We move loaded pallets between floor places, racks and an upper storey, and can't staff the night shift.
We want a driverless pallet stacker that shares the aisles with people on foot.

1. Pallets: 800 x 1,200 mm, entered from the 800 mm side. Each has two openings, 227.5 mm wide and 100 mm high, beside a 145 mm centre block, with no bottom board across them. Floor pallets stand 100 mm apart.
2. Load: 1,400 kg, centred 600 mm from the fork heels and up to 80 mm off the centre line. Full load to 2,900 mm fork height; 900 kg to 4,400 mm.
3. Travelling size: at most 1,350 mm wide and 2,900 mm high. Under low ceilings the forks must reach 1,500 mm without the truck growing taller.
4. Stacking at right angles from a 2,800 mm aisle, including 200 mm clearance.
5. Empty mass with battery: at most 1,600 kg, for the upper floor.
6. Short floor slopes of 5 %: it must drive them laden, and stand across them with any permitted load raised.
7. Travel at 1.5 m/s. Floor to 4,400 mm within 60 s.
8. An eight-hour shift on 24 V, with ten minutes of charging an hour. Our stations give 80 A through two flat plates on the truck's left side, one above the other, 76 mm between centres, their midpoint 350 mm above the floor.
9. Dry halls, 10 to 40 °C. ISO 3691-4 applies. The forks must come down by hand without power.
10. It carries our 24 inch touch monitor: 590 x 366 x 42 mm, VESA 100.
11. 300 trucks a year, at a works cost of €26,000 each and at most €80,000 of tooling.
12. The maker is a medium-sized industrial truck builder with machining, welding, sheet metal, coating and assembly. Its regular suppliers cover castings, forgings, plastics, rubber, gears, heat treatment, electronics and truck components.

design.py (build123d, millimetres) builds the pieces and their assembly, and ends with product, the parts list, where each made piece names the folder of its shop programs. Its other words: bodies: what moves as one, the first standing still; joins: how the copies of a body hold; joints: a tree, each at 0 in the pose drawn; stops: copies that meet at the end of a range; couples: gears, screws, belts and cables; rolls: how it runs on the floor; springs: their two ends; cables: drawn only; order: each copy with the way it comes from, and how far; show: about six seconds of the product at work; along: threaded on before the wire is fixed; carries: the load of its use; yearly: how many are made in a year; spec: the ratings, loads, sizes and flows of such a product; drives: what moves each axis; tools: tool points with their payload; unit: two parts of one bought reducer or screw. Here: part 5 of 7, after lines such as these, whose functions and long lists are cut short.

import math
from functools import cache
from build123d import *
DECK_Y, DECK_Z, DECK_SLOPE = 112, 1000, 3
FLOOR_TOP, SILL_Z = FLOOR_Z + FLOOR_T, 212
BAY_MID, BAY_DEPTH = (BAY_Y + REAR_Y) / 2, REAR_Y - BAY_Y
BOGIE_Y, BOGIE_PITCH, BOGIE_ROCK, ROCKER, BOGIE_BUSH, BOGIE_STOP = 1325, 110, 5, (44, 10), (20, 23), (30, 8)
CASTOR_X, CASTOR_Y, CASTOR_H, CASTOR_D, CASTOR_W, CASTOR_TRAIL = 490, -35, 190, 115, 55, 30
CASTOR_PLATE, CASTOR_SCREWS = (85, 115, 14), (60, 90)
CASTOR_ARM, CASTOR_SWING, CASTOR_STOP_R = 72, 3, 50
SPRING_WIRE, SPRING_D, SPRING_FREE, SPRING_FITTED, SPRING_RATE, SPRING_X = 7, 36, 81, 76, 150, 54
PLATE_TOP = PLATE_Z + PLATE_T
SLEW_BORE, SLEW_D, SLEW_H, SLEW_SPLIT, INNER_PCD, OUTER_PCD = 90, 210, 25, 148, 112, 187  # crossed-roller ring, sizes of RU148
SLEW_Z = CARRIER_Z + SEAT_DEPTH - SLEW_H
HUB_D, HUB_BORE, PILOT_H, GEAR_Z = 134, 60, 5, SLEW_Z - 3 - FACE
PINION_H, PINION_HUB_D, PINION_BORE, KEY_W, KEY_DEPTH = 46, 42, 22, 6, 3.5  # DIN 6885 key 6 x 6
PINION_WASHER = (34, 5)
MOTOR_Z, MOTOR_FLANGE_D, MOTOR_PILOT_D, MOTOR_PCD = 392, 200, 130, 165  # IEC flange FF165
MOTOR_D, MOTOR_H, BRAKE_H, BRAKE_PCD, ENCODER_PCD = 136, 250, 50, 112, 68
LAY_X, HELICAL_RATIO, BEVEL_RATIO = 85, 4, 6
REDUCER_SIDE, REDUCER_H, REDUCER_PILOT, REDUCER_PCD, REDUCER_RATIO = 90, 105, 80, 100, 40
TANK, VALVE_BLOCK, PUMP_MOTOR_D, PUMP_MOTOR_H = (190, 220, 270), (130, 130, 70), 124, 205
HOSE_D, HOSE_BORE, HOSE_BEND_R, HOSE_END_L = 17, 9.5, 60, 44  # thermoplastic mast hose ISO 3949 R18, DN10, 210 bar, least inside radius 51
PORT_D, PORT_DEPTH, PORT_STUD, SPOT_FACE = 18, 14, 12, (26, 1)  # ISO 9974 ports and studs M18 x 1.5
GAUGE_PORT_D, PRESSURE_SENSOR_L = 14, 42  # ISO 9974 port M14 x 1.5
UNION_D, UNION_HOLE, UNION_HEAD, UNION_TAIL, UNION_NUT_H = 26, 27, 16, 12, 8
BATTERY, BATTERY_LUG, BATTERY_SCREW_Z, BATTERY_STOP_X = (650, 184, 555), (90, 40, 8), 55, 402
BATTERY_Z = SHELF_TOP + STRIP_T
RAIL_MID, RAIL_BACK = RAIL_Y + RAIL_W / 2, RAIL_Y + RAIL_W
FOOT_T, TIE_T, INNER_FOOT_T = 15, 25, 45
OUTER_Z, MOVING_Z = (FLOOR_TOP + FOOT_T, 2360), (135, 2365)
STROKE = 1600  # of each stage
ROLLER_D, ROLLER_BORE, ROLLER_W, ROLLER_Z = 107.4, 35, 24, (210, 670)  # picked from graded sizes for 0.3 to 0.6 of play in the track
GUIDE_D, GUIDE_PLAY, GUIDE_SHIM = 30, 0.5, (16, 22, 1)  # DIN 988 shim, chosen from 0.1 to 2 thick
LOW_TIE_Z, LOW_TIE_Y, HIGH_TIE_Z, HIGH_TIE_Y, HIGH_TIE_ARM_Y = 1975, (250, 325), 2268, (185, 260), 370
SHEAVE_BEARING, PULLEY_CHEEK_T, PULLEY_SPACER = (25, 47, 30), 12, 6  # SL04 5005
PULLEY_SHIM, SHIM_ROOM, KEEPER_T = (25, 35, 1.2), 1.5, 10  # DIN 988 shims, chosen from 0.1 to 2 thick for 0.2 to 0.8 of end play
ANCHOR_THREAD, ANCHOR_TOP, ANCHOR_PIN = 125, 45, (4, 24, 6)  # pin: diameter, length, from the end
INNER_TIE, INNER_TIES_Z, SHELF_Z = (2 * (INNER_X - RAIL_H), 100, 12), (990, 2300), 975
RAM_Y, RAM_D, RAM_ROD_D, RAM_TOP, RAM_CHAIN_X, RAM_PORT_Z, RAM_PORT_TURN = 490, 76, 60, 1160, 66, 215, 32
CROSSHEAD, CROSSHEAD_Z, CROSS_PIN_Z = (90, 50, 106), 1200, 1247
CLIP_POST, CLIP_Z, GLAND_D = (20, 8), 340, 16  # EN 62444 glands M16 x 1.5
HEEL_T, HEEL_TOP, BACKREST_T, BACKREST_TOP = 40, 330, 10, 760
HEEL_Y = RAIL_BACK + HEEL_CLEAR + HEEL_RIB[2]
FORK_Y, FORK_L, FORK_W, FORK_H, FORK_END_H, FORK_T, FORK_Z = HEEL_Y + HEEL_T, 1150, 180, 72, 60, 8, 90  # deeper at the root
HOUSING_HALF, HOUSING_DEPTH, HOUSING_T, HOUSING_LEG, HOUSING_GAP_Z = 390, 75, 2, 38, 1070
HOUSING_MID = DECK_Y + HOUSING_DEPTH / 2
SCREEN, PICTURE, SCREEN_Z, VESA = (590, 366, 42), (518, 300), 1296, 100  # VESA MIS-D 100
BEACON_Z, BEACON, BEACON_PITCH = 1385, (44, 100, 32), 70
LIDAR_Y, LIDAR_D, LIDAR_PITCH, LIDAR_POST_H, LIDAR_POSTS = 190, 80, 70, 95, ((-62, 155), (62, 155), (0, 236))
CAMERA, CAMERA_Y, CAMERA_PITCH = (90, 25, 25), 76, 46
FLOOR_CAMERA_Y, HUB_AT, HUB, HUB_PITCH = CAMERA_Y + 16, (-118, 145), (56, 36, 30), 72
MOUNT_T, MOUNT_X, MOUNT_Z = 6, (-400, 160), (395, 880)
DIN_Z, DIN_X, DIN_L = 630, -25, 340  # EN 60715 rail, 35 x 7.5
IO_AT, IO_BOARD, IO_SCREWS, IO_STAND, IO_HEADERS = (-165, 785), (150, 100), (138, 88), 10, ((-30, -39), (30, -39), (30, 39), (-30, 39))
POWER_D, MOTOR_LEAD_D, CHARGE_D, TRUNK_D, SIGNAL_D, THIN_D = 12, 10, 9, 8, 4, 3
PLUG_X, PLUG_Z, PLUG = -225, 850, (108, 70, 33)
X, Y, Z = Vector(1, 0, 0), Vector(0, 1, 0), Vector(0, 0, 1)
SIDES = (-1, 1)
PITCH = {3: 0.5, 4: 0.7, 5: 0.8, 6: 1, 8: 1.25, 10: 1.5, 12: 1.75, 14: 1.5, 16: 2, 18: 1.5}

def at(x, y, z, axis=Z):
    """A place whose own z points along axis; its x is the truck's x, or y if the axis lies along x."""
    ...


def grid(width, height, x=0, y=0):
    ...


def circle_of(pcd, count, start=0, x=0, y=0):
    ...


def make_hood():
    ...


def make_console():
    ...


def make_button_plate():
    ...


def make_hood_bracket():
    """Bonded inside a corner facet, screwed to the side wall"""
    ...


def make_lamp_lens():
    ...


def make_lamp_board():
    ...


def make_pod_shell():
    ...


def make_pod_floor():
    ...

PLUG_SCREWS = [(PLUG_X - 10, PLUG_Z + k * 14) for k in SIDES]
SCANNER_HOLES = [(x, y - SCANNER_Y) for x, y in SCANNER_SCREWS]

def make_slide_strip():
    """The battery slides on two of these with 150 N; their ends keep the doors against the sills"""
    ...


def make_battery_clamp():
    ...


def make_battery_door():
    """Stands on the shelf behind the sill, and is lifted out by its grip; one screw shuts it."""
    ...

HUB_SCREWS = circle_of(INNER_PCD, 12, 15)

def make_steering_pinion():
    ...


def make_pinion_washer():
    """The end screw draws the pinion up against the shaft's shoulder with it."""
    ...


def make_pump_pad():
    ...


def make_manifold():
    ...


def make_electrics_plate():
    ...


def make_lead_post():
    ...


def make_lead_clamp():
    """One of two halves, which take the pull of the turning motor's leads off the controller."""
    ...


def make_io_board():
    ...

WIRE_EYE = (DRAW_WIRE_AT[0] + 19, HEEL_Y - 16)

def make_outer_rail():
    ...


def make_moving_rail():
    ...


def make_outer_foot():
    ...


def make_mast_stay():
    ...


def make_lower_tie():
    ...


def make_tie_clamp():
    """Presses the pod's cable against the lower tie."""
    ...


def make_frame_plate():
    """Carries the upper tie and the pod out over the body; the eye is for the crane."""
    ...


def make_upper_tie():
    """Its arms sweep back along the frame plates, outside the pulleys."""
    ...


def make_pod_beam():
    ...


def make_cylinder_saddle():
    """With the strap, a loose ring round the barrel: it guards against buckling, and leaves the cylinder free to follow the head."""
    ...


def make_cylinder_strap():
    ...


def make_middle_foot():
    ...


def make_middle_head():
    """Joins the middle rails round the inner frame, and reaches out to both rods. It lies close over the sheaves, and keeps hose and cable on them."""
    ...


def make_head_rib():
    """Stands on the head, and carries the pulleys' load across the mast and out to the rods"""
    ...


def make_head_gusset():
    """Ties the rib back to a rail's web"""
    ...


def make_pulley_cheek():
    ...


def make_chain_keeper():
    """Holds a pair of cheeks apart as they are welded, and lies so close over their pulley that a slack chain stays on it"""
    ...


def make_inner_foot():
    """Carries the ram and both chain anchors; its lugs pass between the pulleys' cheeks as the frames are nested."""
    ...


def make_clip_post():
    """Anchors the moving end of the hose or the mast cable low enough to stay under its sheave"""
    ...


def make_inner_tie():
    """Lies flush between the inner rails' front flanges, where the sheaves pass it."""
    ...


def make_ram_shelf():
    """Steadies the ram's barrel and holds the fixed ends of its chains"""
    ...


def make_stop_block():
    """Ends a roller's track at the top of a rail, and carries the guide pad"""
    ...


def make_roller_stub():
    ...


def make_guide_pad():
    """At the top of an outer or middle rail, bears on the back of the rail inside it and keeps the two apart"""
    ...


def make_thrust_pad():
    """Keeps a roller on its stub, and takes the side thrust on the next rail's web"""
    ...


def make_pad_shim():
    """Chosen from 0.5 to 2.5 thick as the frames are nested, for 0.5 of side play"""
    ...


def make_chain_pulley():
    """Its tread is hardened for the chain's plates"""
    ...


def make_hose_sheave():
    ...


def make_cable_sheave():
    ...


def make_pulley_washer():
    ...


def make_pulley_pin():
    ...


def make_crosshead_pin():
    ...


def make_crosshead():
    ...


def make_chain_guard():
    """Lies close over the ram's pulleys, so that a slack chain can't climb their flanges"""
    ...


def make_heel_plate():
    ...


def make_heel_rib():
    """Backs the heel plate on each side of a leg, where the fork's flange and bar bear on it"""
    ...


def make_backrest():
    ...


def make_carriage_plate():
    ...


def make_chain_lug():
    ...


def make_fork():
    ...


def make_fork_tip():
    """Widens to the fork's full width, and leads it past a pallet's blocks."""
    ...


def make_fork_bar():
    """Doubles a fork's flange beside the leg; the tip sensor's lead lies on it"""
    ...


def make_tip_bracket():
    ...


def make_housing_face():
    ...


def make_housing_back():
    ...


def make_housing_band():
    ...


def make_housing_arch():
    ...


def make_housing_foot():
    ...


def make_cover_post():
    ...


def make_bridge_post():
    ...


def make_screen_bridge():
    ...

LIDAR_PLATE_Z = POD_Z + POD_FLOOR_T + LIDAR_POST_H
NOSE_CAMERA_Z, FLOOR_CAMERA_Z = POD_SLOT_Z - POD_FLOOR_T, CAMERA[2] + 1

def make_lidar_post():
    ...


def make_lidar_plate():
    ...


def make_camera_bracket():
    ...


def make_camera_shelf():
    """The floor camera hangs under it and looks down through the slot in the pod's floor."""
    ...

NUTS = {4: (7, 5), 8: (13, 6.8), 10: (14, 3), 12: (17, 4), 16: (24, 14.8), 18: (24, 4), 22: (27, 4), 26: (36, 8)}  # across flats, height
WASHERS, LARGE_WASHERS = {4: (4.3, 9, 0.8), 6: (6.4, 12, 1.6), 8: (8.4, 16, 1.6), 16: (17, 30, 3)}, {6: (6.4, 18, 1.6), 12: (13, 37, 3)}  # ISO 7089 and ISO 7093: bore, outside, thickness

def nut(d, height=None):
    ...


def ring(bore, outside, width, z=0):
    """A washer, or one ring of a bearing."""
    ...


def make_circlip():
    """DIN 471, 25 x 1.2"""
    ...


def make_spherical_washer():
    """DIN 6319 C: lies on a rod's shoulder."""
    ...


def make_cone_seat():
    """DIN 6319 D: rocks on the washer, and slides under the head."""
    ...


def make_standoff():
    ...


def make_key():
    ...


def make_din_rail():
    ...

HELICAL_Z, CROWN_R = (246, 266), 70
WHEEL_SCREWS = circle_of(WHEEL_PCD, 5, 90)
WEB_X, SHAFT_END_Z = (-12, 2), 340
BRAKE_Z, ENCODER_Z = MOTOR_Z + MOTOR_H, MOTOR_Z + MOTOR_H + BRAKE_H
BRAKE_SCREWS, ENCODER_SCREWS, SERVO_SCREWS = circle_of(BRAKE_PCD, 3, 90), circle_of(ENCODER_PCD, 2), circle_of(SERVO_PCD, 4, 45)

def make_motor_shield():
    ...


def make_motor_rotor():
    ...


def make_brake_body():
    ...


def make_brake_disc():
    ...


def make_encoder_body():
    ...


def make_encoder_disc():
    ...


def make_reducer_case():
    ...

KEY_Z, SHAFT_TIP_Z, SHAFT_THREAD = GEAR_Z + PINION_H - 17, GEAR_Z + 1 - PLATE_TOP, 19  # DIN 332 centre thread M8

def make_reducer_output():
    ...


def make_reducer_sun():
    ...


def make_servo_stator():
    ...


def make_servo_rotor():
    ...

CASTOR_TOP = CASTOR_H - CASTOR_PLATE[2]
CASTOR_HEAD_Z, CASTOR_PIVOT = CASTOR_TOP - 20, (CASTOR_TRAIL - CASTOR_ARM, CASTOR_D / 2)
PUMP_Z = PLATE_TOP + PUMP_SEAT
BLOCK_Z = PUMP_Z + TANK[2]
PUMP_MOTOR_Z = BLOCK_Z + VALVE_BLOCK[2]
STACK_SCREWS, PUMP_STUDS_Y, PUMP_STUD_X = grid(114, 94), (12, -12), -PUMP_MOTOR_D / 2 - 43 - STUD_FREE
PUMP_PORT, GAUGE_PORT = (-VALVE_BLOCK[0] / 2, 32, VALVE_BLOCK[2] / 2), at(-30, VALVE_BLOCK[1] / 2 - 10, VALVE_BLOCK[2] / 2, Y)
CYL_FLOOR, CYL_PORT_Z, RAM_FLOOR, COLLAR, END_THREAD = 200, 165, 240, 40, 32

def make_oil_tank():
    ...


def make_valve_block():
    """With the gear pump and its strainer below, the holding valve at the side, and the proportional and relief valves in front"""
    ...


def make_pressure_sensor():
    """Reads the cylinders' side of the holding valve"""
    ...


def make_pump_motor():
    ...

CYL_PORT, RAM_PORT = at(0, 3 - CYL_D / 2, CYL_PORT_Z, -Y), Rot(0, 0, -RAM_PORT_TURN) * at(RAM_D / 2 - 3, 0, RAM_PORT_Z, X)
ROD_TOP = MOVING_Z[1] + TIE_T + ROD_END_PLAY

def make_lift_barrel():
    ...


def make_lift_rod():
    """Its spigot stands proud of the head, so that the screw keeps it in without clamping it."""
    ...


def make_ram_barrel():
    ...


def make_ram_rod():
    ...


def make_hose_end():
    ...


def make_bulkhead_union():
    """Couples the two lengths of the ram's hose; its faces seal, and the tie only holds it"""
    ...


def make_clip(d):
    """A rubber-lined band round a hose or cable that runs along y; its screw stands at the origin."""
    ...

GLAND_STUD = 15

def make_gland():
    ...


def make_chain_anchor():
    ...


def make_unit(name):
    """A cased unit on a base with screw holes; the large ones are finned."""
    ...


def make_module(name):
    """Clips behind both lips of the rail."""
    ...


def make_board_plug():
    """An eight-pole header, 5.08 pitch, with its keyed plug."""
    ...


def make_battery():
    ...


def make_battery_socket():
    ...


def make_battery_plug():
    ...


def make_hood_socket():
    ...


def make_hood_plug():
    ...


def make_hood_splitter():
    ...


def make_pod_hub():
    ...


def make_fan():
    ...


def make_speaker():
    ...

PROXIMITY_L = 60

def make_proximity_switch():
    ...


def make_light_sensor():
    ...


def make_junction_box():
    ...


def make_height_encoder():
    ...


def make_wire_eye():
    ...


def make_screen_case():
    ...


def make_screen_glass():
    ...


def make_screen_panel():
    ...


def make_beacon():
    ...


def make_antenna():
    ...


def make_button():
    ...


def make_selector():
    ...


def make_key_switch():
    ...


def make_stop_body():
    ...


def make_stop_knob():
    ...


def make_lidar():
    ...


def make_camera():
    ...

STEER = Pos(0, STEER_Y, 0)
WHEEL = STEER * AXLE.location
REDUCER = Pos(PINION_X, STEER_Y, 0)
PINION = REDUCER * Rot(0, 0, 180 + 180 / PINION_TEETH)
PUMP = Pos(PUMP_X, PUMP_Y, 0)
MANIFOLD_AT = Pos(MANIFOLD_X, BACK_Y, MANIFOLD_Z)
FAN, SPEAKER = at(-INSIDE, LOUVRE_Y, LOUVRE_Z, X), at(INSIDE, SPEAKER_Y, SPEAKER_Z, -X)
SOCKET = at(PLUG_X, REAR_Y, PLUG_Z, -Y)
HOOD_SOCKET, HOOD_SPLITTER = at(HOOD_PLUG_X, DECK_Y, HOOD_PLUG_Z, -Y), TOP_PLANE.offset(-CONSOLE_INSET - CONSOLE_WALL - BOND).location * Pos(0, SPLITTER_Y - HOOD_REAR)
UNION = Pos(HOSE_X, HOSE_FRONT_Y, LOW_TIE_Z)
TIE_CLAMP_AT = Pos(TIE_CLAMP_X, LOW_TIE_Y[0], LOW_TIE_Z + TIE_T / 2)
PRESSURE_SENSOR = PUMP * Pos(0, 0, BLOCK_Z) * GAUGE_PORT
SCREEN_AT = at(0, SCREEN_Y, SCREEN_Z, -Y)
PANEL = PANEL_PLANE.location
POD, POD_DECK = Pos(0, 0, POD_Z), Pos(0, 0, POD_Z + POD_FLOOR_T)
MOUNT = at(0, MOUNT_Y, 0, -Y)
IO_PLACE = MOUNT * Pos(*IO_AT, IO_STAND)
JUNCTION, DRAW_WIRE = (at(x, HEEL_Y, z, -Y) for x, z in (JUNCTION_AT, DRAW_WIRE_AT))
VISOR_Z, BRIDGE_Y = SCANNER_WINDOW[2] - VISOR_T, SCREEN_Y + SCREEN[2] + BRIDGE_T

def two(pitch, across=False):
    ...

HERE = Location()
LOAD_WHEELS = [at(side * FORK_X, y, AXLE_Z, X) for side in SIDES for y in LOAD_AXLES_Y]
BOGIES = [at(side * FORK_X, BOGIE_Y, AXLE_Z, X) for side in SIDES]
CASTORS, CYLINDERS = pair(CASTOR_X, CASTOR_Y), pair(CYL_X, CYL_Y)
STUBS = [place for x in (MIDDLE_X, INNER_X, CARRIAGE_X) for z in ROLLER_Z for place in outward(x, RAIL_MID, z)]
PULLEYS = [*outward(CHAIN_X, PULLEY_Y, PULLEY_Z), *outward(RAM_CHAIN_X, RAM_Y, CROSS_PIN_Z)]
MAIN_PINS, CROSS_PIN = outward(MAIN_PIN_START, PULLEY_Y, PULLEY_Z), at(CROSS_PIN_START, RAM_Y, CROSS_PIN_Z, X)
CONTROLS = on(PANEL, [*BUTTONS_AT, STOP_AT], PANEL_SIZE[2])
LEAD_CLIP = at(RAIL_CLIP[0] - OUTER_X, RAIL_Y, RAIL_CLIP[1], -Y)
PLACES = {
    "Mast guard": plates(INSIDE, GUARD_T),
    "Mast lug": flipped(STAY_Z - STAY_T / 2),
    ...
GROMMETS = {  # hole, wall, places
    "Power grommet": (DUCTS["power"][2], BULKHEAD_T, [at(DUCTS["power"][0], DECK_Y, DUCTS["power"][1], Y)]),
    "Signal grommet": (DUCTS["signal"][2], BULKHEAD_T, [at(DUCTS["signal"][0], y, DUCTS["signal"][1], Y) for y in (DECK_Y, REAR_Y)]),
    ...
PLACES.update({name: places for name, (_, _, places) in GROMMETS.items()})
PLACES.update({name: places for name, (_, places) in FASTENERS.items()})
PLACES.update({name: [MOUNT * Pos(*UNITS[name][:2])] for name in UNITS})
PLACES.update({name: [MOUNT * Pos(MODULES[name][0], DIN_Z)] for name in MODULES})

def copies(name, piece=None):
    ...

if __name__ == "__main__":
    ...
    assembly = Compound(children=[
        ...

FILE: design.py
        STEER * Pos(0, 0, MOTOR_Z) * make_motor_shield(),  # Traction end shield-1
        STEER * Pos(0, 0, MOTOR_Z) * make_motor_rotor(),  # Traction rotor-1
        STEER * Pos(0, 0, BRAKE_Z) * make_brake_body(),  # Brake body-1
        STEER * Pos(0, 0, BRAKE_Z) * make_brake_disc(),  # Brake disc-1
        STEER * Pos(0, 0, ENCODER_Z) * make_encoder_body(),  # Encoder body-1
        STEER * Pos(0, 0, ENCODER_Z) * make_encoder_disc(),  # Encoder disc-1
        REDUCER * Pos(0, 0, PLATE_TOP) * make_reducer_case(),  # Reducer case-1
        PINION * Pos(0, 0, PLATE_TOP) * make_reducer_output(),  # Reducer output-1
        REDUCER * Pos(0, 0, PLATE_TOP) * make_reducer_sun(),  # Reducer sun-1
        REDUCER * Pos(0, 0, PLATE_TOP + REDUCER_H) * make_servo_stator(),  # Steering stator-1
        REDUCER * Pos(0, 0, PLATE_TOP + REDUCER_H) * make_servo_rotor(),  # Steering rotor-1
        PINION * Pos(0, 0, GEAR_Z) * make_steering_pinion(),  # Steering pinion-1
        PINION * Pos(0, 0, GEAR_Z - PINION_WASHER[1]) * make_pinion_washer(),  # Pinion washer-1
        PINION * Pos(PINION_BORE / 2 - KEY_DEPTH, 0, KEY_Z) * make_key(),  # Pinion key-1
        *copies("Limit switch", make_proximity_switch()),  # Limit switch
        *copies("Switch nut", nut(12)),  # Switch nut
        PUMP * Pos(0, 0, PLATE_TOP) * make_pump_pad(),  # Pump pad-1
        PUMP * Pos(0, 0, PUMP_Z) * make_oil_tank(),  # Oil tank-1
        PUMP * Pos(0, 0, BLOCK_Z) * make_valve_block(),  # Valve block-1
        PRESSURE_SENSOR * make_pressure_sensor(),  # Pressure sensor-1
        PUMP * Pos(0, 0, PUMP_MOTOR_Z) * make_pump_motor(),  # Pump motor-1
        MANIFOLD_AT * make_manifold(),  # Manifold-1
        *copies("Hose end", make_hose_end()),  # Hose end
        UNION * make_bulkhead_union(),  # Bulkhead union-1
        UNION * Pos(0, 0, TIE_T) * nut(UNION_D, UNION_NUT_H),  # Union nut-1
        *copies("Hose clip", make_clip(HOSE_D)),  # Hose clip
        *copies("Cable clip", make_clip(TRUNK_D)),  # Cable clip
        LEAD_CLIP * make_clip(SIGNAL_D),  # Lead clip-1
        TIE_CLAMP_AT * make_tie_clamp(),  # Tie clamp-1
        *copies("Cable gland", make_gland()),  # Cable gland
        Pos(0, DECK_Y, 0) * make_electrics_plate(),  # Electrics plate-1
        *copies("Traction controller", make_unit("Traction controller")),  # Traction controller
        *copies("Steering drive", make_unit("Steering drive")),  # Steering drive
        *copies("Pump controller", make_unit("Pump controller")),  # Pump controller
        *copies("Main contactor", make_unit("Main contactor")),  # Main contactor
        *copies("Charge contactor", make_unit("Charge contactor")),  # Charge contactor
        *copies("Main fuse", make_unit("Main fuse")),  # Main fuse
        *copies("Charge fuse", make_unit("Charge fuse")),  # Charge fuse
        *copies("Steering fuse", make_unit("Steering fuse")),  # Steering fuse
        *copies("Minus bar", make_unit("Minus bar")),  # Minus bar
        *copies("Plus bar", make_unit("Plus bar")),  # Plus bar
        *copies("Precharge relay", make_unit("Precharge relay")),  # Precharge relay
        *copies("Computer", make_unit("Computer")),  # Computer
        MOUNT * Pos(DIN_X, DIN_Z) * make_din_rail(),  # Mounting rail-1
        *copies("Control fuse", make_module("Control fuse")),  # Control fuse
        *copies("Converter", make_module("Converter")),  # Converter
        *copies("Terminal block", make_module("Terminal block")),  # Terminal block
        *copies("Safety controller", make_module("Safety controller")),  # Safety controller
        *copies("Standoff", make_standoff()),  # Standoff
        *copies("Lead post", make_lead_post()),  # Lead post
        *copies("Lead clamp", make_lead_clamp()),  # Lead clamp
        IO_PLACE * make_io_board(),  # IO board-1
        *copies("Board plug", make_board_plug()),  # Board plug
        FAN * make_fan(),  # Fan-1
        SPEAKER * make_speaker(),  # Speaker-1
        *copies("Slide strip", make_slide_strip()),  # Slide strip
        Pos(0, BAY_MID, BATTERY_Z) * make_battery(),  # Battery-1
        *copies("Battery clamp", make_battery_clamp()),  # Battery clamp
        SOCKET * make_battery_socket(),  # Battery socket-1
        SOCKET * make_battery_plug(),  # Battery plug-1
        HOOD_SOCKET * make_hood_socket(),  # Hood socket-1
        HOOD_SOCKET * make_hood_plug(),  # Hood plug-1
        HOOD_SPLITTER * make_hood_splitter(),  # Hood splitter-1
        *copies("Battery door", make_battery_door()),  # Battery door
        Pos(0, 0, FLOOR_TOP) * make_outer_foot(),  # Outer foot-1
        *copies("Outer rail", make_outer_rail()),  # Outer rail
        *copies("Mast stay", make_mast_stay()),  # Mast stay
        Pos(0, 0, LOW_TIE_Z) * make_lower_tie(),  # Lower tie-1
        *copies("Frame plate", make_frame_plate()),  # Frame plate
        Pos(0, 0, HIGH_TIE_Z) * make_upper_tie(),  # Upper tie-1
        POD * make_pod_beam(),  # Pod beam-1
        *copies("Cylinder saddle", make_cylinder_saddle()),  # Cylinder saddle
        *copies("Cylinder strap", make_cylinder_strap()),  # Cylinder strap
        *copies("Lift barrel", make_lift_barrel()),  # Lift barrel
        *copies("Lift rod", make_lift_rod()),  # Lift rod
        *copies("Spherical washer", make_spherical_washer()),  # Spherical washer
        *copies("Cone seat", make_cone_seat()),  # Cone seat
        *copies("Cylinder washer", ring(*LARGE_WASHERS[12])),  # Cylinder washer
        Pos(*WIRE_EYE, OUTER_Z[0]) * make_wire_eye(),  # Wire eye-1
        *copies("Moving rail", make_moving_rail()),  # Moving rail
        Pos(0, 0, MOVING_Z[0] - FOOT_T) * make_middle_foot(),  # Middle foot-1
        Pos(0, 0, MOVING_Z[1]) * make_middle_head(),  # Middle head-1
        Pos(0, 0, MOVING_Z[1] + TIE_T) * make_head_rib(),  # Head rib-1
        *copies("Head gusset", make_head_gusset()),  # Head gusset
        *copies("Pulley cheek", make_pulley_cheek()),  # Pulley cheek
        *copies("Chain keeper", make_chain_keeper()),  # Chain keeper
        Pos(0, 0, MOVING_Z[0]) * make_inner_foot(),  # Inner foot-1
        *copies("Clip post", make_clip_post()),  # Clip post
        *copies("Inner tie", make_inner_tie()),  # Inner tie
        Pos(0, 0, SHELF_Z) * make_ram_shelf(),  # Ram shelf-1
        *copies("Stop block", make_stop_block()),  # Stop block
        *copies("Guide shim", ring(GUIDE_SHIM[0] + 0.1, *GUIDE_SHIM[1:])),  # Guide shim
        *copies("Guide pad", make_guide_pad()),  # Guide pad
        *copies("Roller stub", make_roller_stub()),  # Roller stub
        *copies("Roller inner", ring(ROLLER_BORE, 48, ROLLER_W)),  # Roller inner
        *copies("Roller outer", ring(48.1, ROLLER_D, ROLLER_W)),  # Roller outer
        *copies("Thrust pad", make_thrust_pad()),  # Thrust pad
        *copies("Pad shim", make_pad_shim()),  # Pad shim
        *copies("Chain pulley", make_chain_pulley()),  # Chain pulley
        *copies("Pulley bearing inner", ring(SHEAVE_BEARING[0], 35, SHEAVE_BEARING[2])),  # Pulley bearing inner
        *copies("Pulley bearing outer", ring(35.1, *SHEAVE_BEARING[1:])),  # Pulley bearing outer
        *copies("Pulley washer", make_pulley_washer()),  # Pulley washer
        *copies("Pulley shim", ring(*PULLEY_SHIM)),  # Pulley shim
        *copies("Hose sheave", make_hose_sheave()),  # Hose sheave
        *copies("Cable sheave", make_cable_sheave()),  # Cable sheave
        *copies("Pulley pin", make_pulley_pin()),  # Pulley pin
        *copies("Circlip", make_circlip()),  # Circlip
        *copies("Chain anchor", make_chain_anchor()),  # Chain anchor
        *copies("Anchor pin", ring(2.4, ANCHOR_PIN[0] + 0.04, ANCHOR_PIN[1])),  # Anchor pin
        Pos(0, RAM_Y, 0) * make_ram_barrel(),  # Ram barrel-1
        Pos(0, RAM_Y, 0) * make_ram_rod(),  # Ram rod-1
        Pos(0, RAM_Y, CROSSHEAD_Z) * make_crosshead(),  # Crosshead-1
        CROSS_PIN * make_crosshead_pin(),  # Crosshead pin-1
        Pos(0, RAM_Y, CROSSHEAD_Z + CROSSHEAD[2]) * make_chain_guard(),  # Chain guard-1
        Pos(0, FORK_Y, 0) * make_heel_plate(),  # Heel plate-1
        *copies("Heel rib", make_heel_rib()),  # Heel rib
        Pos(0, HEEL_Y + BACKREST_T, HEEL_TOP) * make_backrest(),  # Backrest-1
        *copies("Carriage plate", make_carriage_plate()),  # Carriage plate
        *copies("Chain lug", make_chain_lug()),  # Chain lug
        *copies("Fork", make_fork()),  # Fork
        *copies("Fork tip", make_fork_tip()),  # Fork tip
        *copies("Fork bar", make_fork_bar()),  # Fork bar
        *copies("Tip bracket", make_tip_bracket()),  # Tip bracket
        *copies("Light sensor", make_light_sensor()),  # Light sensor
        JUNCTION * make_junction_box(),  # Junction box-1
        DRAW_WIRE * make_height_encoder(),  # Height encoder-1
        Pos(0, DECK_Y + HOUSING_T, 0) * make_housing_face(),  # Housing face-1
        Pos(0, HOUSING_MID, 0) * make_housing_band(),  # Housing band-1
        Pos(0, HOUSING_MID, 0) * make_housing_arch(),  # Housing arch-1
        Pos(0, DECK_Y + HOUSING_DEPTH, 0) * make_housing_back(),  # Housing back-1
        *copies("Housing foot", make_housing_foot()),  # Housing foot
        *copies("Cover post", make_cover_post()),  # Cover post
        *copies("Bridge post", make_bridge_post()),  # Bridge post
        Pos(0, BRIDGE_Y, SCREEN_Z) * make_screen_bridge(),  # Screen bridge-1
        SCREEN_AT * make_screen_case(),  # Screen case-1
        SCREEN_AT * make_screen_glass(),  # Screen glass-1
        SCREEN_AT * make_screen_panel(),  # Screen panel-1
        *copies("Beacon", make_beacon()),  # Beacon
        *copies("Antenna", make_antenna()),  # Antenna
        *copies("Antenna nut", nut(10)),  # Antenna nut
        POD * make_pod_floor(),  # Pod floor-1
        POD * make_pod_shell(),  # Pod shell-1
        *copies("Lidar post", make_lidar_post()),  # Lidar post
        Pos(0, 0, LIDAR_PLATE_Z) * make_lidar_plate(),  # Lidar plate-1
        Pos(0, LIDAR_Y, LIDAR_PLATE_Z + MOUNT_T) * make_lidar(),  # Navigation lidar-1

        POD_DECK * make_camera_bracket(),  # Camera bracket-1
        POD_DECK * Pos(0, FLOOR_CAMERA_Y, FLOOR_CAMERA_Z) * make_camera_shelf(),  # Camera shelf-1
        POD_DECK * Pos(HUB_AT) * make_pod_hub(),  # Pod hub-1
        *copies("Camera", make_camera()),  # Camera
        HERE * make_hood(),  # Hood-1
        HERE * make_console(),  # Console-1
        *copies("Hood bracket", make_hood_bracket()),  # Hood bracket
        PANEL * make_button_plate(),  # Button plate-1
        *copies("Black button", make_button()),  # Black button
        *copies("Green button", make_button()),  # Green button
        *copies("Mode selector", make_selector()),  # Mode selector
        CONTROLS[7] * make_key_switch(),  # Key switch-1
        *copies("Stop button body", make_stop_body()),  # Stop button body
        *copies("Stop button knob", make_stop_knob()),  # Stop button knob
        *copies("Panel nut", nut(22)),  # Panel nut
        *copies("Lamp board", make_lamp_board()),  # Lamp board
        *copies("Lamp lens", make_lamp_lens()),  # Lamp lens
        *copies("Power grommet"),  # Power grommet
        *copies("Signal grommet"),  # Signal grommet
        *copies("Hose grommet"),  # Hose grommet
        *copies("Charger grommet"),  # Charger grommet
        *copies("Flank grommet"),  # Flank grommet
        *copies("Skirt grommet"),  # Skirt grommet
        *copies("Deck grommet"),  # Deck grommet
        *copies("Pod grommet"),  # Pod grommet
        *copies("Console washer", ring(*LARGE_WASHERS[6])),  # Console washer
        *copies("Axle screw"),  # Axle screw
        *copies("Castor screw"),  # Castor screw
        *copies("Scanner screw"),  # Scanner screw
        *copies("Flank screw"),  # Flank screw
        *copies("Skirt screw"),  # Skirt screw
        *copies("Bumper screw"),  # Bumper screw
        *copies("Pad screw"),  # Pad screw
        *copies("Contact stud"),  # Contact stud
        *copies("Contact nut"),  # Contact nut
        *copies("Lug nut"),  # Lug nut
        *copies("Fan screw"),  # Fan screw
        *copies("Speaker screw"),  # Speaker screw
        *copies("Carrier washer"),  # Carrier washer
        *copies("Carrier screw"),  # Carrier screw
        *copies("Slew screw"),  # Slew screw
        *copies("Hub screw"),  # Hub screw
        *copies("Limit screw"),  # Limit screw
        *copies("Steering stop"),  # Steering stop
        *copies("Wheel screw"),  # Wheel screw
        *copies("Motor screw"),  # Motor screw
        *copies("Brake screw"),  # Brake screw
        *copies("Encoder screw"),  # Encoder screw
        *copies("Reducer screw"),  # Reducer screw
        *copies("Servo screw"),  # Servo screw
        *copies("Pinion screw"),  # Pinion screw
        *copies("Pump washer"),  # Pump washer
        *copies("Pump screw"),  # Pump screw
        *copies("Clip screw"),  # Clip screw
        *copies("Tie clamp washer"),  # Tie clamp washer
        *copies("Tie clamp screw"),  # Tie clamp screw
        *copies("Union screw"),  # Union screw
        *copies("Lead post screw"),  # Lead post screw
        *copies("Lead clamp washer"),  # Lead clamp washer
        *copies("Lead clamp screw"),  # Lead clamp screw
        *copies("Stack screw"),  # Stack screw
        *copies("Manifold screw"),  # Manifold screw
        *copies("Mount screw"),  # Mount screw
        *copies("Unit screw"),  # Unit screw
        *copies("Hood socket screw"),  # Hood socket screw
        *copies("Rail screw"),  # Rail screw
        *copies("Board screw"),  # Board screw
        *copies("Socket screw"),  # Socket screw
        *copies("Clamp screw"),  # Clamp screw
        *copies("Battery screw"),  # Battery screw
        *copies("Battery stop"),  # Battery stop
        *copies("Strip screw"),  # Strip screw
        *copies("Door screw"),  # Door screw
        *copies("Mast washer"),  # Mast washer
        *copies("Foot bolt"),  # Foot bolt
        *copies("Stay bolt"),  # Stay bolt
        *copies("Strap screw"),  # Strap screw
        *copies("Cylinder screw"),  # Cylinder screw
        *copies("Stop screw"),  # Stop screw
        *copies("Crosshead screw"),  # Crosshead screw
        *copies("Guard screw"),  # Guard screw
        *copies("Anchor collar"),  # Anchor collar
        *copies("Anchor nut"),  # Anchor nut
        *copies("Sensor screw"),  # Sensor screw
        *copies("Box screw"),  # Box screw
        *copies("Housing screw"),  # Housing screw
        *copies("Beacon screw"),  # Beacon screw
        *copies("Screen screw"),  # Screen screw
        *copies("Bridge screw"),  # Bridge screw
        *copies("Back screw"),  # Back screw
        *copies("Pod screw"),  # Pod screw
        *copies("Post screw"),  # Post screw
        *copies("Lidar plate screw"),  # Lidar plate screw
        *copies("Lidar screw"),  # Lidar screw
        *copies("Bracket screw"),  # Bracket screw
        *copies("Camera screw"),  # Camera screw
        *copies("Shell screw"),  # Shell screw
        *copies("Lamp screw"),  # Lamp screw
        *copies("Lamp washer"),  # Lamp washer
        *copies("Lamp nut"),  # Lamp nut
        *copies("Button plate screw"),  # Button plate screw
        *copies("Button plate nut"),  # Button plate nut
        *copies("Hood screw"),  # Hood screw
    ])


# ---------------------------------------------------------------- pieces

S355, S235, DC01, C45 = "structural steel S355", "mild steel S235", "steel DC01", "steel C45"
BLACK, DARK, WHITE, LIGHT = "#141517 paint", "#35383d paint", "#f2f3f2 paint", "#d9dbdc paint"
ZINC, BLUED, CASE, GREY = "zinc steel", "blackened steel", "black plastic", "grey plastic"
LAMINATE, ALUMINIUM = "phenolic laminate", "aluminium 6061-T6"

# The forks are of the cold-forming grade S355MC, which bends to one thickness
MADE = {
    (S235, DARK): ["Deck", "Left stabiliser top", "Right stabiliser top", "Left stabiliser wall", "Stabiliser wall", "Door bar", "Console bracket", "Charger mount", "Battery door", "Rear visor"],
    (S355, DARK): ["Floor", "Bulkhead", "Rear wall", "Left wall", "Right wall", "Battery shelf", "Drive plate", "Carrier lug", "Drive carrier", "Mast guard", "Mast lug", "Leg", "Leg end", "Wheel cheek", "Bogie stop", "Heel plate", "Heel rib", "Backrest", "Carriage plate", "Chain lug", "Fork", "Fork tip", "Fork bar", "Tip bracket"],
    (S235, BLACK): ["Skirt", "Skirt cleat", "Chain guard", "Visor", "Scanner niche", "Bumper rail", "Bumper post", "Cylinder strap", "Pod beam", "Clip post"],
    (S355, BLACK): ["Outer foot", "Outer rail", "Mast stay", "Lower tie", "Frame plate", "Upper tie", "Cylinder saddle", "Moving rail", "Middle foot", "Middle head", "Head rib", "Head gusset", "Pulley cheek", "Chain keeper", "Inner foot", "Inner tie", "Ram shelf", "Roller stub"],
    (S235, ZINC): ["Hood bracket", "Castor shim", "Battery clamp", "Screen bridge", "Wheel sleeve", "Pinion washer", "Pulley washer", "Lidar post", "Lead post", "Camera bracket", "Camera shelf"],
    (S355, ZINC): ["Bogie rocker"],
    (DC01, ZINC): ["Pad shim"],
    (S355, "steel"): ["Load hub"],
    (C45, BLUED): ["Load axle", "Bogie pin", "Motor flange", "Ring gear", "Chain pulley", "Pulley pin", "Crosshead", "Stop block", "Manifold"],
    ("alloy steel 42CrMo4", BLUED): ["Steering pinion", "Crosshead pin"],
    (DC01, LIGHT): ["Housing face", "Housing band", "Housing arch", "Housing back", "Pod floor"],
    (S235, LIGHT): ["Housing foot", "Cover post", "Bridge post"],
    (ALUMINIUM, "aluminium"): ["Electrics plate", "Lidar plate", "Button plate"],
    ("ABS", WHITE): ["Hood", "Pod shell"],
    ("ABS", "#1d1f22 plastic"): ["Console"],
    ("acrylic", "#46b9ff plastic"): ["Lamp lens"],
    ("acetal (POM)", CASE): ["Lead clamp", "Tie clamp", "Guide pad"],
    ("acetal (POM)", "white plastic"): ["Hose sheave", "Cable sheave"],
    ("HDPE", "white plastic"): ["Slide strip"],
    ("phosphor bronze", "bronze"): ["Thrust pad"],
    ("copper", "copper"): ["Charge contact"],
    (LAMINATE, "#5f9a3c plastic"): ["Charger pad"],
    ("rubber NBR", "black rubber"): ["Pump pad"],
    ("TPU", "#b5482a plastic"): ["Load tyre"],
    ("FR4", "green plastic"): ["IO board", "Lamp board"],
}


def threads(d, spots, z0, z1, pitch=None, male=False, place=Location()):
    ends = [[list((place * Pos(*spot, z)).position) for z in (z0, z1)] for spot in spots]
    return [{"male": male, "d": d, "pitch": pitch or PITCH[d], "from": start, "to": end} for start, end in ends]


def stud(d, z0, z1, pitch=None):
    return threads(d, [(0, 0)], z0, z1, pitch, male=True)


def bought(name, grams, finish, material="steel", tapped_holes=None):
    return {"bought": name, "grams": grams, "finish": finish, "material": material, **({"threads": tapped_holes} if tapped_holes else {})}


MIDDLE = [(0, 0)]
GEARBOX = "helical bevel wheel gearbox 24:1, 550 N m"
MOTOR = "AC traction motor 24 V 1.5 kW, 3,000 rpm, with thermistor"
BRAKE, ENCODER = "spring-applied brake 24 V 25 W, 21 N m", "hollow-shaft safety encoder 5 V, 1,024 lines, two outputs"
PLANETARY, SERVO = "planetary reducer 90, 40:1", "servo motor 60, 24 V 400 W, with absolute safety encoder"
SLEW, DRIVE_WHEEL = "crossed-roller slewing ring 90 x 210 x 25, outer ring tapped, sealed", "polyurethane drive wheel 230 x 75"
CASTOR = f"spring-loaded swivel castor 115 x 55, with two springs {SPRING_WIRE} x {SPRING_D} x {SPRING_FREE} of {SPRING_RATE} N/mm"
LIFT, RAM = "plunger cylinder 40 x 1600 with burst valve", "plunger cylinder 60 x 800 with burst valve"
ROLLER, PULLEY_BEARING = f"mast roller bearing {ROLLER_BORE} x {ROLLER_D} x {ROLLER_W}, sealed", "sheave bearing SL04 5005, sealed"
MONITOR, STOP_BUTTON = "24 inch touch monitor 24 V 25 W", "emergency stop button 22 mm, two break contacts"
BUTTON_THREAD = stud(22, 0, -16, 1.5)

BOUGHT = {
    "Load bearing inner": {"bought": "BEARING 6204"},  # 2RS, sealed and greased for life
    "Load bearing outer": {"bought": "BEARING 6204"},
    "Wheel spacer": bought("DIN 988 supporting ring 20 x 28 x 2", 5, "steel"),
    "Bogie bush": bought("PTFE-lined wrapped bush 20 x 23 x 10", 8, "bronze", "bronze"),
    "Castor plate": bought(CASTOR, 1200, ZINC, tapped_holes=threads(10, grid(*CASTOR_SCREWS), CASTOR_H, CASTOR_TOP)),
    "Castor fork": bought(CASTOR, 1900, ZINC),
    "Castor arm": bought(CASTOR, 1100, ZINC),
    "Castor spring": bought(CASTOR, 240, BLUED, "spring steel"),
    "Castor wheel": bought(CASTOR, 1900, "#b5482a plastic", "polyurethane"),
    "Side sensor": bought("ultrasonic sensor M18, 24 V", 60, "stainless steel", tapped_holes=stud(18, 0, -14, 1)),
    "Safety scanner": bought("safety laser scanner 24 V 4 W, 270 degrees", 450, CASE, "aluminium", threads(4, SCANNER_HOLES, 0, -10)),
    "Safety edge": bought("rubber safety edge 30 x 22 with contact strip", 450, "black rubber", "rubber EPDM"),
    "Slewing ring outer": bought(SLEW, 3200, "steel", tapped_holes=threads(8, circle_of(OUTER_PCD, 12, 15), SLEW_H, 0)),
    "Slewing ring inner": bought(SLEW, 1700, "steel"),
    "Gearbox case": bought(GEARBOX, 19000, "#4a5560 paint", "cast iron", threads(8, HUB_SCREWS, GEAR_Z, GEAR_Z - 20)),
    "Gearbox input": bought(GEARBOX, 850, "steel"),
    "Gearbox layshaft": bought(GEARBOX, 2700, "steel"),
    "Gearbox output": bought(GEARBOX, 4800, "steel", tapped_holes=threads(12, WHEEL_SCREWS, WEB_X[1], 20)),
    "Drive wheel centre": bought(DRIVE_WHEEL, 5500, BLACK, "cast iron"),
    "Drive wheel tyre": bought(DRIVE_WHEEL, 1100, "#b5482a plastic", "polyurethane"),
    "Traction stator": bought(MOTOR, 12000, BLACK),
    "Traction end shield": bought(MOTOR, 2000, "aluminium", "aluminium", threads(6, BRAKE_SCREWS, MOTOR_H, MOTOR_H - 14)),
    "Traction rotor": bought(MOTOR, 6500, "steel"),
    "Brake body": bought(BRAKE, 3400, ZINC, tapped_holes=threads(4, ENCODER_SCREWS, BRAKE_H, BRAKE_H - 10)),
    "Brake disc": bought(BRAKE, 250, "steel"),
    "Encoder body": bought(ENCODER, 150, CASE, "aluminium"),
    "Encoder disc": bought(ENCODER, 30, "steel"),
    "Reducer case": bought(PLANETARY, 2500, BLACK, tapped_holes=threads(5, SERVO_SCREWS, REDUCER_H, REDUCER_H - 14)),
    "Reducer output": bought(PLANETARY, 950, "steel", tapped_holes=threads(8, MIDDLE, SHAFT_TIP_Z, SHAFT_TIP_Z + SHAFT_THREAD)),
    "Reducer sun": bought(PLANETARY, 160, "steel"),
    "Steering stator": bought(SERVO, 1100, BLACK, "aluminium"),
    "Steering rotor": bought(SERVO, 450, "steel"),
    "Pinion key": bought("DIN 6885 key 6 x 6 x 28", 8, "steel"),
    "Limit switch": bought("inductive proximity switch M12, flush, range 4 mm, 24 V", 25, "nickel", "brass", stud(12, 0, PROXIMITY_L - 10, 1)),
    "Oil tank": bought("steel oil tank 10 litres with filler and breather", 6600, BLACK, tapped_holes=threads(6, STACK_SCREWS, TANK[2], TANK[2] - 14)),
    "Valve block": bought("gear pump 3 cm3, 180 bar, on a block with check, relief, 24 V holding and 24 V proportional lowering valves, flow regulator 12 l/min, hand lowering valve and gauge port", 6100, "aluminium", "aluminium", [*threads(PORT_D, MIDDLE, 0, -PORT_DEPTH, place=at(*PUMP_PORT, -X)), *threads(GAUGE_PORT_D, MIDDLE, 0, -PORT_DEPTH, place=GAUGE_PORT)]),
    "Pressure sensor": bought("two-channel safety pressure sensor 250 bar, 24 V, 4 to 20 mA, stud M14 x 1.5", 100, "stainless steel", tapped_holes=stud(GAUGE_PORT_D, 0, -PORT_STUD)),
    "Pump motor": bought("DC pump motor 24 V 3 kW with its contactor", 12700, BLACK),
    "Hose end": bought("swaged end for thermoplastic hose DN10, swivel stud M18 x 1.5, with bonded seal", 100, ZINC, tapped_holes=stud(PORT_D, 0, -PORT_STUD)),
    "Bulkhead union": bought("bulkhead union M26 x 1.5 with two ports M18 x 1.5, 315 bar", 190, ZINC, tapped_holes=[*stud(UNION_D, 0, TIE_T + UNION_TAIL, 1.5), *(t for z in (-UNION_HEAD, TIE_T + UNION_TAIL - PORT_DEPTH) for t in threads(PORT_D, MIDDLE, z, z + PORT_DEPTH))]),
    "Union nut": bought("lock nut M26 x 1.5", 36, ZINC, tapped_holes=threads(UNION_D, MIDDLE, 0, UNION_NUT_H, 1.5)),
    "Hose clip": bought("DIN 3016 rubber-lined clip 17", 14, ZINC),
    "Cable clip": bought("DIN 3016 rubber-lined clip 8", 10, ZINC),
    "Lead clip": bought("DIN 3016 rubber-lined clip 4", 8, ZINC),
    "Cable gland": bought("cable gland M16 x 1.5, long thread", 8, CASE, "plastic", stud(GLAND_D, 0, -GLAND_STUD, 1.5)),
    "Charge lug": bought("right-angle cable lug M8, 16 mm2", 12, "copper", "copper"),
    "Switch nut": bought("lock nut M12 x 1", 4, "nickel", "brass", threads(12, MIDDLE, 0, NUTS[12][1], 1)),
    "Sensor nut": bought("lock nut M18 x 1", 8, "stainless steel", tapped_holes=threads(18, MIDDLE, 0, NUTS[18][1], 1)),
    "Traction controller": bought("AC motor controller 24 V 250 A with brake driver and safe torque off", 1700, CASE, "aluminium"),
    "Steering drive": bought("servo drive 24 V 20 A, 60 A peak, with logic supply and safe torque off", 600, CASE, "aluminium"),
    "Pump controller": bought("DC pump controller 24 V 300 A on CAN, with current-controlled valve output", 1200, CASE, "aluminium"),
    "Main contactor": bought("contactor 24 V 250 A, 350 A for two minutes, coil 8 W, with mirror contact", 480, CASE, "plastic"),
    "Charge contactor": bought("contactor 24 V 150 A, coil 8 W", 430, CASE, "plastic"),
    "Main fuse": bought("fuse 250 A in its holder", 180, CASE, "plastic"),
    "Charge fuse": bought("fuse 100 A in its holder", 70, CASE, "plastic"),
    "Steering fuse": bought("fuse 40 A in its holder", 70, CASE, "plastic"),
    "Minus bar": bought("insulated copper bus bar 300 A, six studs M8 with nuts", 380, CASE, "plastic"),
    "Plus bar": bought("insulated copper bus bar 300 A, four studs M8 with nuts", 260, "red plastic", "plastic"),
    "Precharge relay": bought("pre-charge relay 24 V 10 A with its resistor, 10 ohms 50 W", 150, CASE, "plastic"),
    "Computer": bought("fanless navigation computer 24 V 40 W with Wi-Fi", 1800, "aluminium", "aluminium"),
    "Mounting rail": bought("EN 60715 rail 35 x 7.5", 110, ZINC),
    "Control fuse": bought("circuit breaker 16 A", 110, GREY, "plastic"),
    "Converter": bought("DC converter 24 V to 24 V, 240 W, with remote on", 600, GREY, "plastic"),
    "Terminal block": bought("fused distribution block 24 V, seven outputs", 250, GREY, "plastic"),
    "Safety controller": bought("two-channel safety controller 24 V 5 W, with speed, position and load monitoring", 450, "#e8c21a plastic", "plastic"),
    "Standoff": bought("hexagon standoff M3 x 10, male and female", 2, "brass", "brass", [*stud(3, 0, -5), *threads(3, MIDDLE, IO_STAND, IO_STAND - 7)]),
    "Board plug": bought("eight-pole header 5.08 with keyed plug", 16, "green plastic", "plastic"),
    "Fan": bought("fan 120 x 25, 24 V 4 W", 160, CASE, "plastic"),
    "Speaker": bought("warning speaker 24 V 5 W", 190, CASE, "plastic"),
    "Battery": bought("lithium iron phosphate battery 24 V 200 Ah in a steel case, with protection board on CAN and thermistors", 100000, "#23476f paint", tapped_holes=[t for side in SIDES for t in threads(8, MIDDLE, 0, 16, place=at(side * BATTERY[0] / 2, 0, BATTERY_SCREW_Z, -side * X))]),
    "Battery socket": bought("battery connector 350 A with auxiliary contacts, fixed half", 380, "red plastic", "plastic", threads(5, [(x - PLUG_X, z - PLUG_Z) for x, z in PLUG_SCREWS], 0, 14)),
    "Battery plug": bought("battery connector 350 A with auxiliary contacts, free half", 380, "red plastic", "plastic"),
    "Hood socket": bought("keyed connector, 24 poles, fixed half", 45, CASE, "plastic"),
    "Hood plug": bought("keyed connector, 24 poles, free half", 45, CASE, "plastic"),
    "Hood splitter": bought("terminal box 24 V, eleven outlets", 90, GREY, "plastic"),
    "Pod hub": bought("four-port Ethernet switch 24 V, with a 5 V 2 A output", 110, CASE, "aluminium"),
    "Lift barrel": bought(LIFT, 15500, BLACK, tapped_holes=[*threads(PORT_D, MIDDLE, 0, -PORT_DEPTH, place=CYL_PORT), *threads(12, MIDDLE, FLOOR_TOP, FLOOR_TOP + END_THREAD)]),
    "Lift rod": bought(LIFT, 21500, "chrome", tapped_holes=threads(12, MIDDLE, ROD_TOP, ROD_TOP - END_THREAD)),
    "Ram barrel": bought(RAM, 12000, BLACK, tapped_holes=[*threads(PORT_D, MIDDLE, 0, -PORT_DEPTH, place=RAM_PORT), *threads(12, MIDDLE, MOVING_Z[0], MOVING_Z[0] + END_THREAD)]),
    "Ram rod": bought(RAM, 21500, "chrome"),
    "Cylinder washer": bought("ISO 7093 washer 12", 22, ZINC),
    "Spherical washer": bought("DIN 6319 C spherical washer 25, hardened, greased", 55, BLUED),
    "Cone seat": bought("DIN 6319 D conical seat 28, hardened, greased", 60, BLUED),
    "Guide shim": bought("DIN 988 shim ring 16 x 22 x 1", 1.4, "steel"),
    "Pulley shim": bought("DIN 988 shim ring 25 x 35 x 1.2", 4.4, "steel"),
    "Console washer": bought("ISO 7093 washer 6", 3, BLUED),
    **{name: {"bought": f"rubber grommet {hole} x {wall}", "finish": "black rubber", "material": "rubber"} for name, (hole, wall, _) in GROMMETS.items()},
    "Wire eye": bought("draw-wire end stud M5", 4, "stainless steel", tapped_holes=stud(5, 0, -10)),
    "Roller inner": bought(ROLLER, 160, "steel"),
    "Roller outer": bought(ROLLER, 1300, "steel"),
    "Pulley bearing inner": bought(PULLEY_BEARING, 100, "steel"),
    "Pulley bearing outer": bought(PULLEY_BEARING, 140, "steel"),
    "Circlip": {**bought("DIN 471 circlip 25 x 1.2", 2, BLUED, "spring steel"), "flexible": True},
    "Chain anchor": bought("leaf chain anchor bolt M16 x 125 for BL534", 340, ZINC, tapped_holes=stud(16, -ANCHOR_THREAD, 0)),
    "Anchor pin": bought("ISO 8752 spring pin 4 x 24", 2, BLUED, "spring steel"),
    "Light sensor": bought("self-testing photoelectric sensor 24 V, two outputs", 40, CASE, "plastic"),
    "Junction box": bought("safety input box 24 V, five ports, CANopen Safety", 180, GREY, "plastic"),
    "Height encoder": bought("two-channel draw-wire encoder 5 m, 24 V, CANopen Safety", 600, "aluminium", "aluminium"),
    "Screen case": bought(MONITOR, 4800, CASE, "aluminium", threads(4, grid(VESA, VESA), -SCREEN[2], 10 - SCREEN[2])),
    "Screen glass": bought(MONITOR, 1100, "#08090b plastic", "glass"),
    "Screen panel": bought(MONITOR, 400, "#14384f plastic", "glass"),
    "Beacon": bought("amber LED flasher 24 V 3 W", 110, "#f08a1c plastic", "plastic", threads(4, two(BEACON_PITCH, True), 0, 10)),
    "Antenna": bought("Wi-Fi whip antenna with panel mount", 45, "white plastic", "plastic", stud(10, 0, -9, 0.75)),
    "Antenna nut": bought("panel nut M10 x 0.75", 2, "nickel", "brass", threads(10, MIDDLE, 0, NUTS[10][1], 0.75)),
    "Navigation lidar": bought("navigation lidar 24 V 10 W, 360 degrees", 800, CASE, "aluminium", threads(5, grid(LIDAR_PITCH, LIDAR_PITCH - 10), 0, 12)),
    "Camera": bought("depth camera 5 V 3 W", 75, CASE, "aluminium", threads(4, two(CAMERA_PITCH), 0, 8)),
    "Black button": bought("push button 22 mm, black", 35, CASE, "plastic", BUTTON_THREAD),
    "Green button": bought("push button 22 mm, green", 35, "#1c9a6c plastic", "plastic", BUTTON_THREAD),
    "Mode selector": bought("selector switch 22 mm", 40, CASE, "plastic", BUTTON_THREAD),
    "Key switch": bought("key switch 22 mm", 70, "chrome", "zinc", BUTTON_THREAD),
    "Stop button body": bought(STOP_BUTTON, 50, CASE, "plastic", BUTTON_THREAD),
    "Stop button knob": bought(STOP_BUTTON, 20, "#d21f26 plastic", "plastic"),
    "Panel nut": bought("panel nut M22 x 1.5", 3, CASE, "plastic", threads(22, MIDDLE, 0, NUTS[22][1], 1.5)),
}


def each(*names):
    """All copies of these pieces."""
    return [f"{name}-{k + 1}" for name in names for k in range(len(PLACES.get(name, [HERE])))]


def some(name, *numbers):
    return [f"{name}-{k}" for k in numbers]


def joined(kind, first, *others):
    return [[first, other, kind] for other in others]


def paired(kind, first, second):
    """Joins the copies of two lists in turn; those of the shorter list take several each."""
    count = max(len(first), len(second))
    return [[first[k * len(first) // count], second[k * len(second) // count], kind] for k in range(count)]


# ---------------------------------------------------------------- what moves as one, and how

BODIES = {
    "frame": ["Floor-1"],
    "steering": each("Slewing ring inner", "Ring gear", "Motor flange", "Gearbox case", "Hub screw", "Limit screw", "Traction stator", "Traction end shield", "Motor screw", "Brake body", "Brake screw", "Encoder body", "Encoder screw"),
    "drive wheel": each("Gearbox output", "Drive wheel centre", "Drive wheel tyre", "Wheel screw"),
    "layshaft": each("Gearbox layshaft"),
    "traction rotor": each("Traction rotor", "Gearbox input", "Brake disc", "Encoder disc"),
    "pinion": each("Reducer output", "Steering pinion", "Pinion key", "Pinion washer", "Pinion screw"),
    "steering rotor": each("Steering rotor", "Reducer sun"),
    "middle frame": [
        *each("Middle foot", "Middle head", "Head rib", "Head gusset", "Pulley cheek", "Chain keeper", "Pulley pin", "Pulley shim", "Lift rod", "Spherical washer", "Cone seat"),
        *(copy for name in ("Moving rail", "Stop block", "Guide shim", "Guide pad", "Cylinder washer", "Cylinder screw", "Pulley bearing inner", "Circlip") for copy in some(name, 1, 2)),
        *(copy for name in ("Roller stub", "Roller inner", "Pad shim", "Thrust pad", "Pulley washer", "Stop screw") for copy in some(name, 1, 2, 3, 4)),
    ],
    "inner frame": [
        *each("Inner foot", "Inner tie", "Ram shelf", "Ram barrel"), "Cylinder washer-3", "Cylinder screw-3", "Hose end-8",
        *each("Clip post", "Cable clip"), "Hose clip-3", "Cable gland-3", *some("Clip screw", 3, 4),
        *(copy for name in ("Moving rail", "Stop block") for copy in some(name, 3, 4)),
        *(copy for name in ("Roller stub", "Roller inner", "Pad shim", "Thrust pad", "Stop screw") for copy in some(name, 5, 6, 7, 8)),
        *(copy for name in ("Chain anchor", "Anchor collar", "Anchor nut", "Anchor pin") for copy in some(name, 3, 4, 5, 6)),
    ],
    "ram": [*each("Ram rod", "Crosshead", "Crosshead pin", "Crosshead screw", "Chain guard", "Guard screw"), "Circlip-3", *some("Pulley bearing inner", 3, 4), *some("Pulley washer", 5, 6, 7, 8)],
    "carriage": [
        *each("Heel plate", "Heel rib", "Backrest", "Carriage plate", "Chain lug", "Fork", "Fork tip", "Fork bar", "Tip bracket", "Light sensor", "Sensor screw", "Junction box", "Height encoder", "Box screw"),
        *(copy for name in ("Roller stub", "Roller inner", "Pad shim", "Thrust pad") for copy in some(name, 9, 10, 11, 12)),
        *(copy for name in ("Chain anchor", "Anchor collar", "Anchor nut", "Anchor pin") for copy in some(name, 7, 8)),
    ],
    **{f"castor {k}": [f"Castor fork-{k}", *some("Castor spring", 2 * k - 1, 2 * k)] for k in (1, 2)},
    **{f"castor arm {k}": some("Castor arm", k) for k in (1, 2)},
    **{f"castor wheel {k}": some("Castor wheel", k) for k in (1, 2)},
    **{
        f"bogie {k}": [
            *(copy for name in ("Bogie rocker", "Bogie bush", "Load axle", "Wheel sleeve") for copy in some(name, 2 * k - 1, 2 * k)),
            *(copy for name in ("Wheel spacer", "Load bearing inner") for copy in some(name, *range(4 * k - 3, 4 * k + 1))),
        ]
        for k in (1, 2)
    },
    **{f"load wheel {k}": [f"Load hub-{k}", f"Load tyre-{k}", *some("Load bearing outer", 2 * k - 1, 2 * k)] for k in range(1, 5)},
    **{f"roller {k}": some("Roller outer", k) for k in range(1, 13)},
    **{f"pulley {k}": [f"Chain pulley-{k}", f"Pulley bearing outer-{k}"] for k in range(1, 5)},
    **{f"sheave {k}": [copy] for k, copy in enumerate(each("Hose sheave", "Cable sheave"), 1)},
}


def hinge(name, parent, place, **more):
    return {"name": name, "type": "hinge", "on": parent, "moves": more.pop("moves", name), "at": list(place.position), "axis": list(Plane(place).z_dir), **more}


def slide(name, parent, moves, stroke, y):
    return {"name": name, "type": "slide", "on": parent, "moves": moves, "at": [0, y, ROLLER_Z[0]], "axis": [0, 0, 1], "range": [0, stroke]}


JOINTS = [
    hinge("steer", "frame", STEER * Pos(0, 0, SLEW_Z + SLEW_H / 2), moves="steering", range=[-90, 90]),  # the controller's range; switches and stop pins lie beyond it
    hinge("traction", "steering", WHEEL, moves="drive wheel"),
    hinge("layshaft", "steering", STEER * Pos(LAY_X, 0, HELICAL_Z[0])),
    hinge("traction rotor", "steering", STEER * Pos(0, 0, MOTOR_Z)),
    hinge("pinion", "frame", REDUCER * Pos(0, 0, PLATE_TOP)),
    hinge("steering rotor", "frame", REDUCER * Pos(0, 0, PLATE_TOP + REDUCER_H)),
    slide("main lift", "frame", "middle frame", STROKE, RAIL_MID),
    slide("inner lift", "middle frame", "inner frame", STROKE, RAIL_MID),
    slide("free lift", "inner frame", "ram", STROKE / 2, RAM_Y),
    slide("fork lift", "inner frame", "carriage", STROKE, RAIL_MID),
    *(hinge(f"castor {k + 1}", "frame", place * Pos(0, 0, CASTOR_TOP)) for k, place in enumerate(CASTORS)),
    # Castor arms and bogies follow the floor's hollows and bumps.
    *(hinge(f"castor arm {k + 1}", f"castor {k + 1}", place * at(0, *CASTOR_PIVOT, X), range=[-CASTOR_SWING, CASTOR_SWING]) for k, place in enumerate(CASTORS)),
    *(hinge(f"bogie {k + 1}", "frame", place, range=[-BOGIE_ROCK, BOGIE_ROCK], holds_by="load") for k, place in enumerate(BOGIES)),
    *(hinge(f"castor wheel {k + 1}", f"castor arm {k + 1}", place) for k, place in enumerate(PLACES["Castor wheel"])),
    *(hinge(f"load wheel {k + 1}", f"bogie {k // 2 + 1}", place) for k, place in enumerate(LOAD_WHEELS)),
    *(hinge(f"roller {k + 1}", ("middle frame", "inner frame", "carriage")[k // 4], place * Pos(0, 0, ROLLER_W / 2)) for k, place in enumerate(PLACES["Roller outer"])),
    *(hinge(f"pulley {k + 1}", ("middle frame", "ram")[k // 2], place) for k, place in enumerate(PULLEYS)),
    *(hinge(f"sheave {k + 1}", ("middle frame", "ram")[k // 2], place) for k, place in enumerate(PLACES["Hose sheave"] + PLACES["Cable sheave"])),
]

WALLS = ["Left wall-1", "Right wall-1"]
TOPS = ["Left stabiliser top-1", "Right stabiliser top-1"]
BOX_WALLS = ["Left stabiliser wall-1", "Stabiliser wall-1"]
MIDDLE_RAILS, INNER_RAILS = some("Moving rail", 1, 2), some("Moving rail", 3, 4)

JOINS = [
    # Chassis, mast frames and carriage: MAG fillet welds. Screen housing: TIG.
    *joined("weld", "Floor-1", "Bulkhead-1", "Rear wall-1", *WALLS, *each("Leg", "Mast guard")),
    *joined("weld", "Bulkhead-1", *WALLS, *each("Deck", "Battery shelf", "Drive plate", "Door bar", "Console bracket")),
    *joined("weld", "Rear wall-1", *WALLS, *each("Deck", "Battery shelf", "Door bar", "Mast lug", "Mast guard", "Rear visor")),
    *paired("weld", each("Mast guard"), each("Mast lug")),
    *joined("weld", "Battery shelf-1", *WALLS),
    *joined("weld", "Drive plate-1", *WALLS, *each("Skirt cleat", "Carrier lug")),
    *joined("weld", "Bulkhead-1", "Carrier lug-3"),
    *paired("weld", WALLS, each("Skirt cleat")),
    *joined("weld", "Skirt-1", "Visor-1", "Scanner niche-1"),
    *joined("weld", "Left wall-1", "Charger mount-1"),
    *paired("weld", WALLS, TOPS),
    *paired("weld", WALLS, each("Mast guard")),
    *paired("weld", TOPS, BOX_WALLS),
    *paired("weld", WALLS, BOX_WALLS),
    *paired("weld", each("Leg"), each("Leg end")),
    *paired("weld", each("Leg end"), each("Wheel cheek")),
    *paired("weld", each("Bogie stop"), each("Wheel cheek")),
    *joined("weld", "Outer foot-1", *each("Outer rail")),
    *joined("weld", "Lower tie-1", *each("Outer rail", "Frame plate")),
    *(join for name in ("Mast stay", "Frame plate", "Cylinder saddle") for join in paired("weld", each("Outer rail"), each(name))),
    *(join for name in ("Upper tie-1", "Pod beam-1") for join in joined("weld", name, *each("Frame plate"))),
    *joined("weld", "Middle foot-1", *MIDDLE_RAILS),
    *joined("weld", "Middle head-1", *MIDDLE_RAILS, *each("Pulley cheek", "Chain keeper", "Head rib", "Head gusset")),
    *joined("weld", "Head rib-1", *each("Head gusset")),
    *paired("weld", each("Chain keeper"), each("Pulley cheek")),
    *(join for name in each("Inner foot", "Inner tie") for join in joined("weld", name, *INNER_RAILS)),
    *joined("weld", "Inner tie-1", "Ram shelf-1"),
    *joined("weld", "Inner foot-1", *each("Clip post")),
    *(["Roller stub-%d" % (k + 1), [*each("Moving rail"), *each("Carriage plate")][k // 4 * 2 + k % 2], "weld"] for k in range(len(STUBS))),
    *joined("weld", "Heel plate-1", *each("Heel rib", "Backrest", "Carriage plate", "Chain lug", "Fork", "Fork bar")),
    *joined("weld", "Backrest-1", *each("Carriage plate")),
    *(join for name in ("Fork bar", "Fork tip") for join in paired("weld", each("Fork"), each(name))),
    *paired("weld", each("Fork tip"), each("Tip bracket")),
    *joined("weld", "Camera bracket-1", "Camera shelf-1"),
    *joined("weld", "Housing face-1", *each("Housing band", "Housing arch", "Cover post", "Bridge post")),
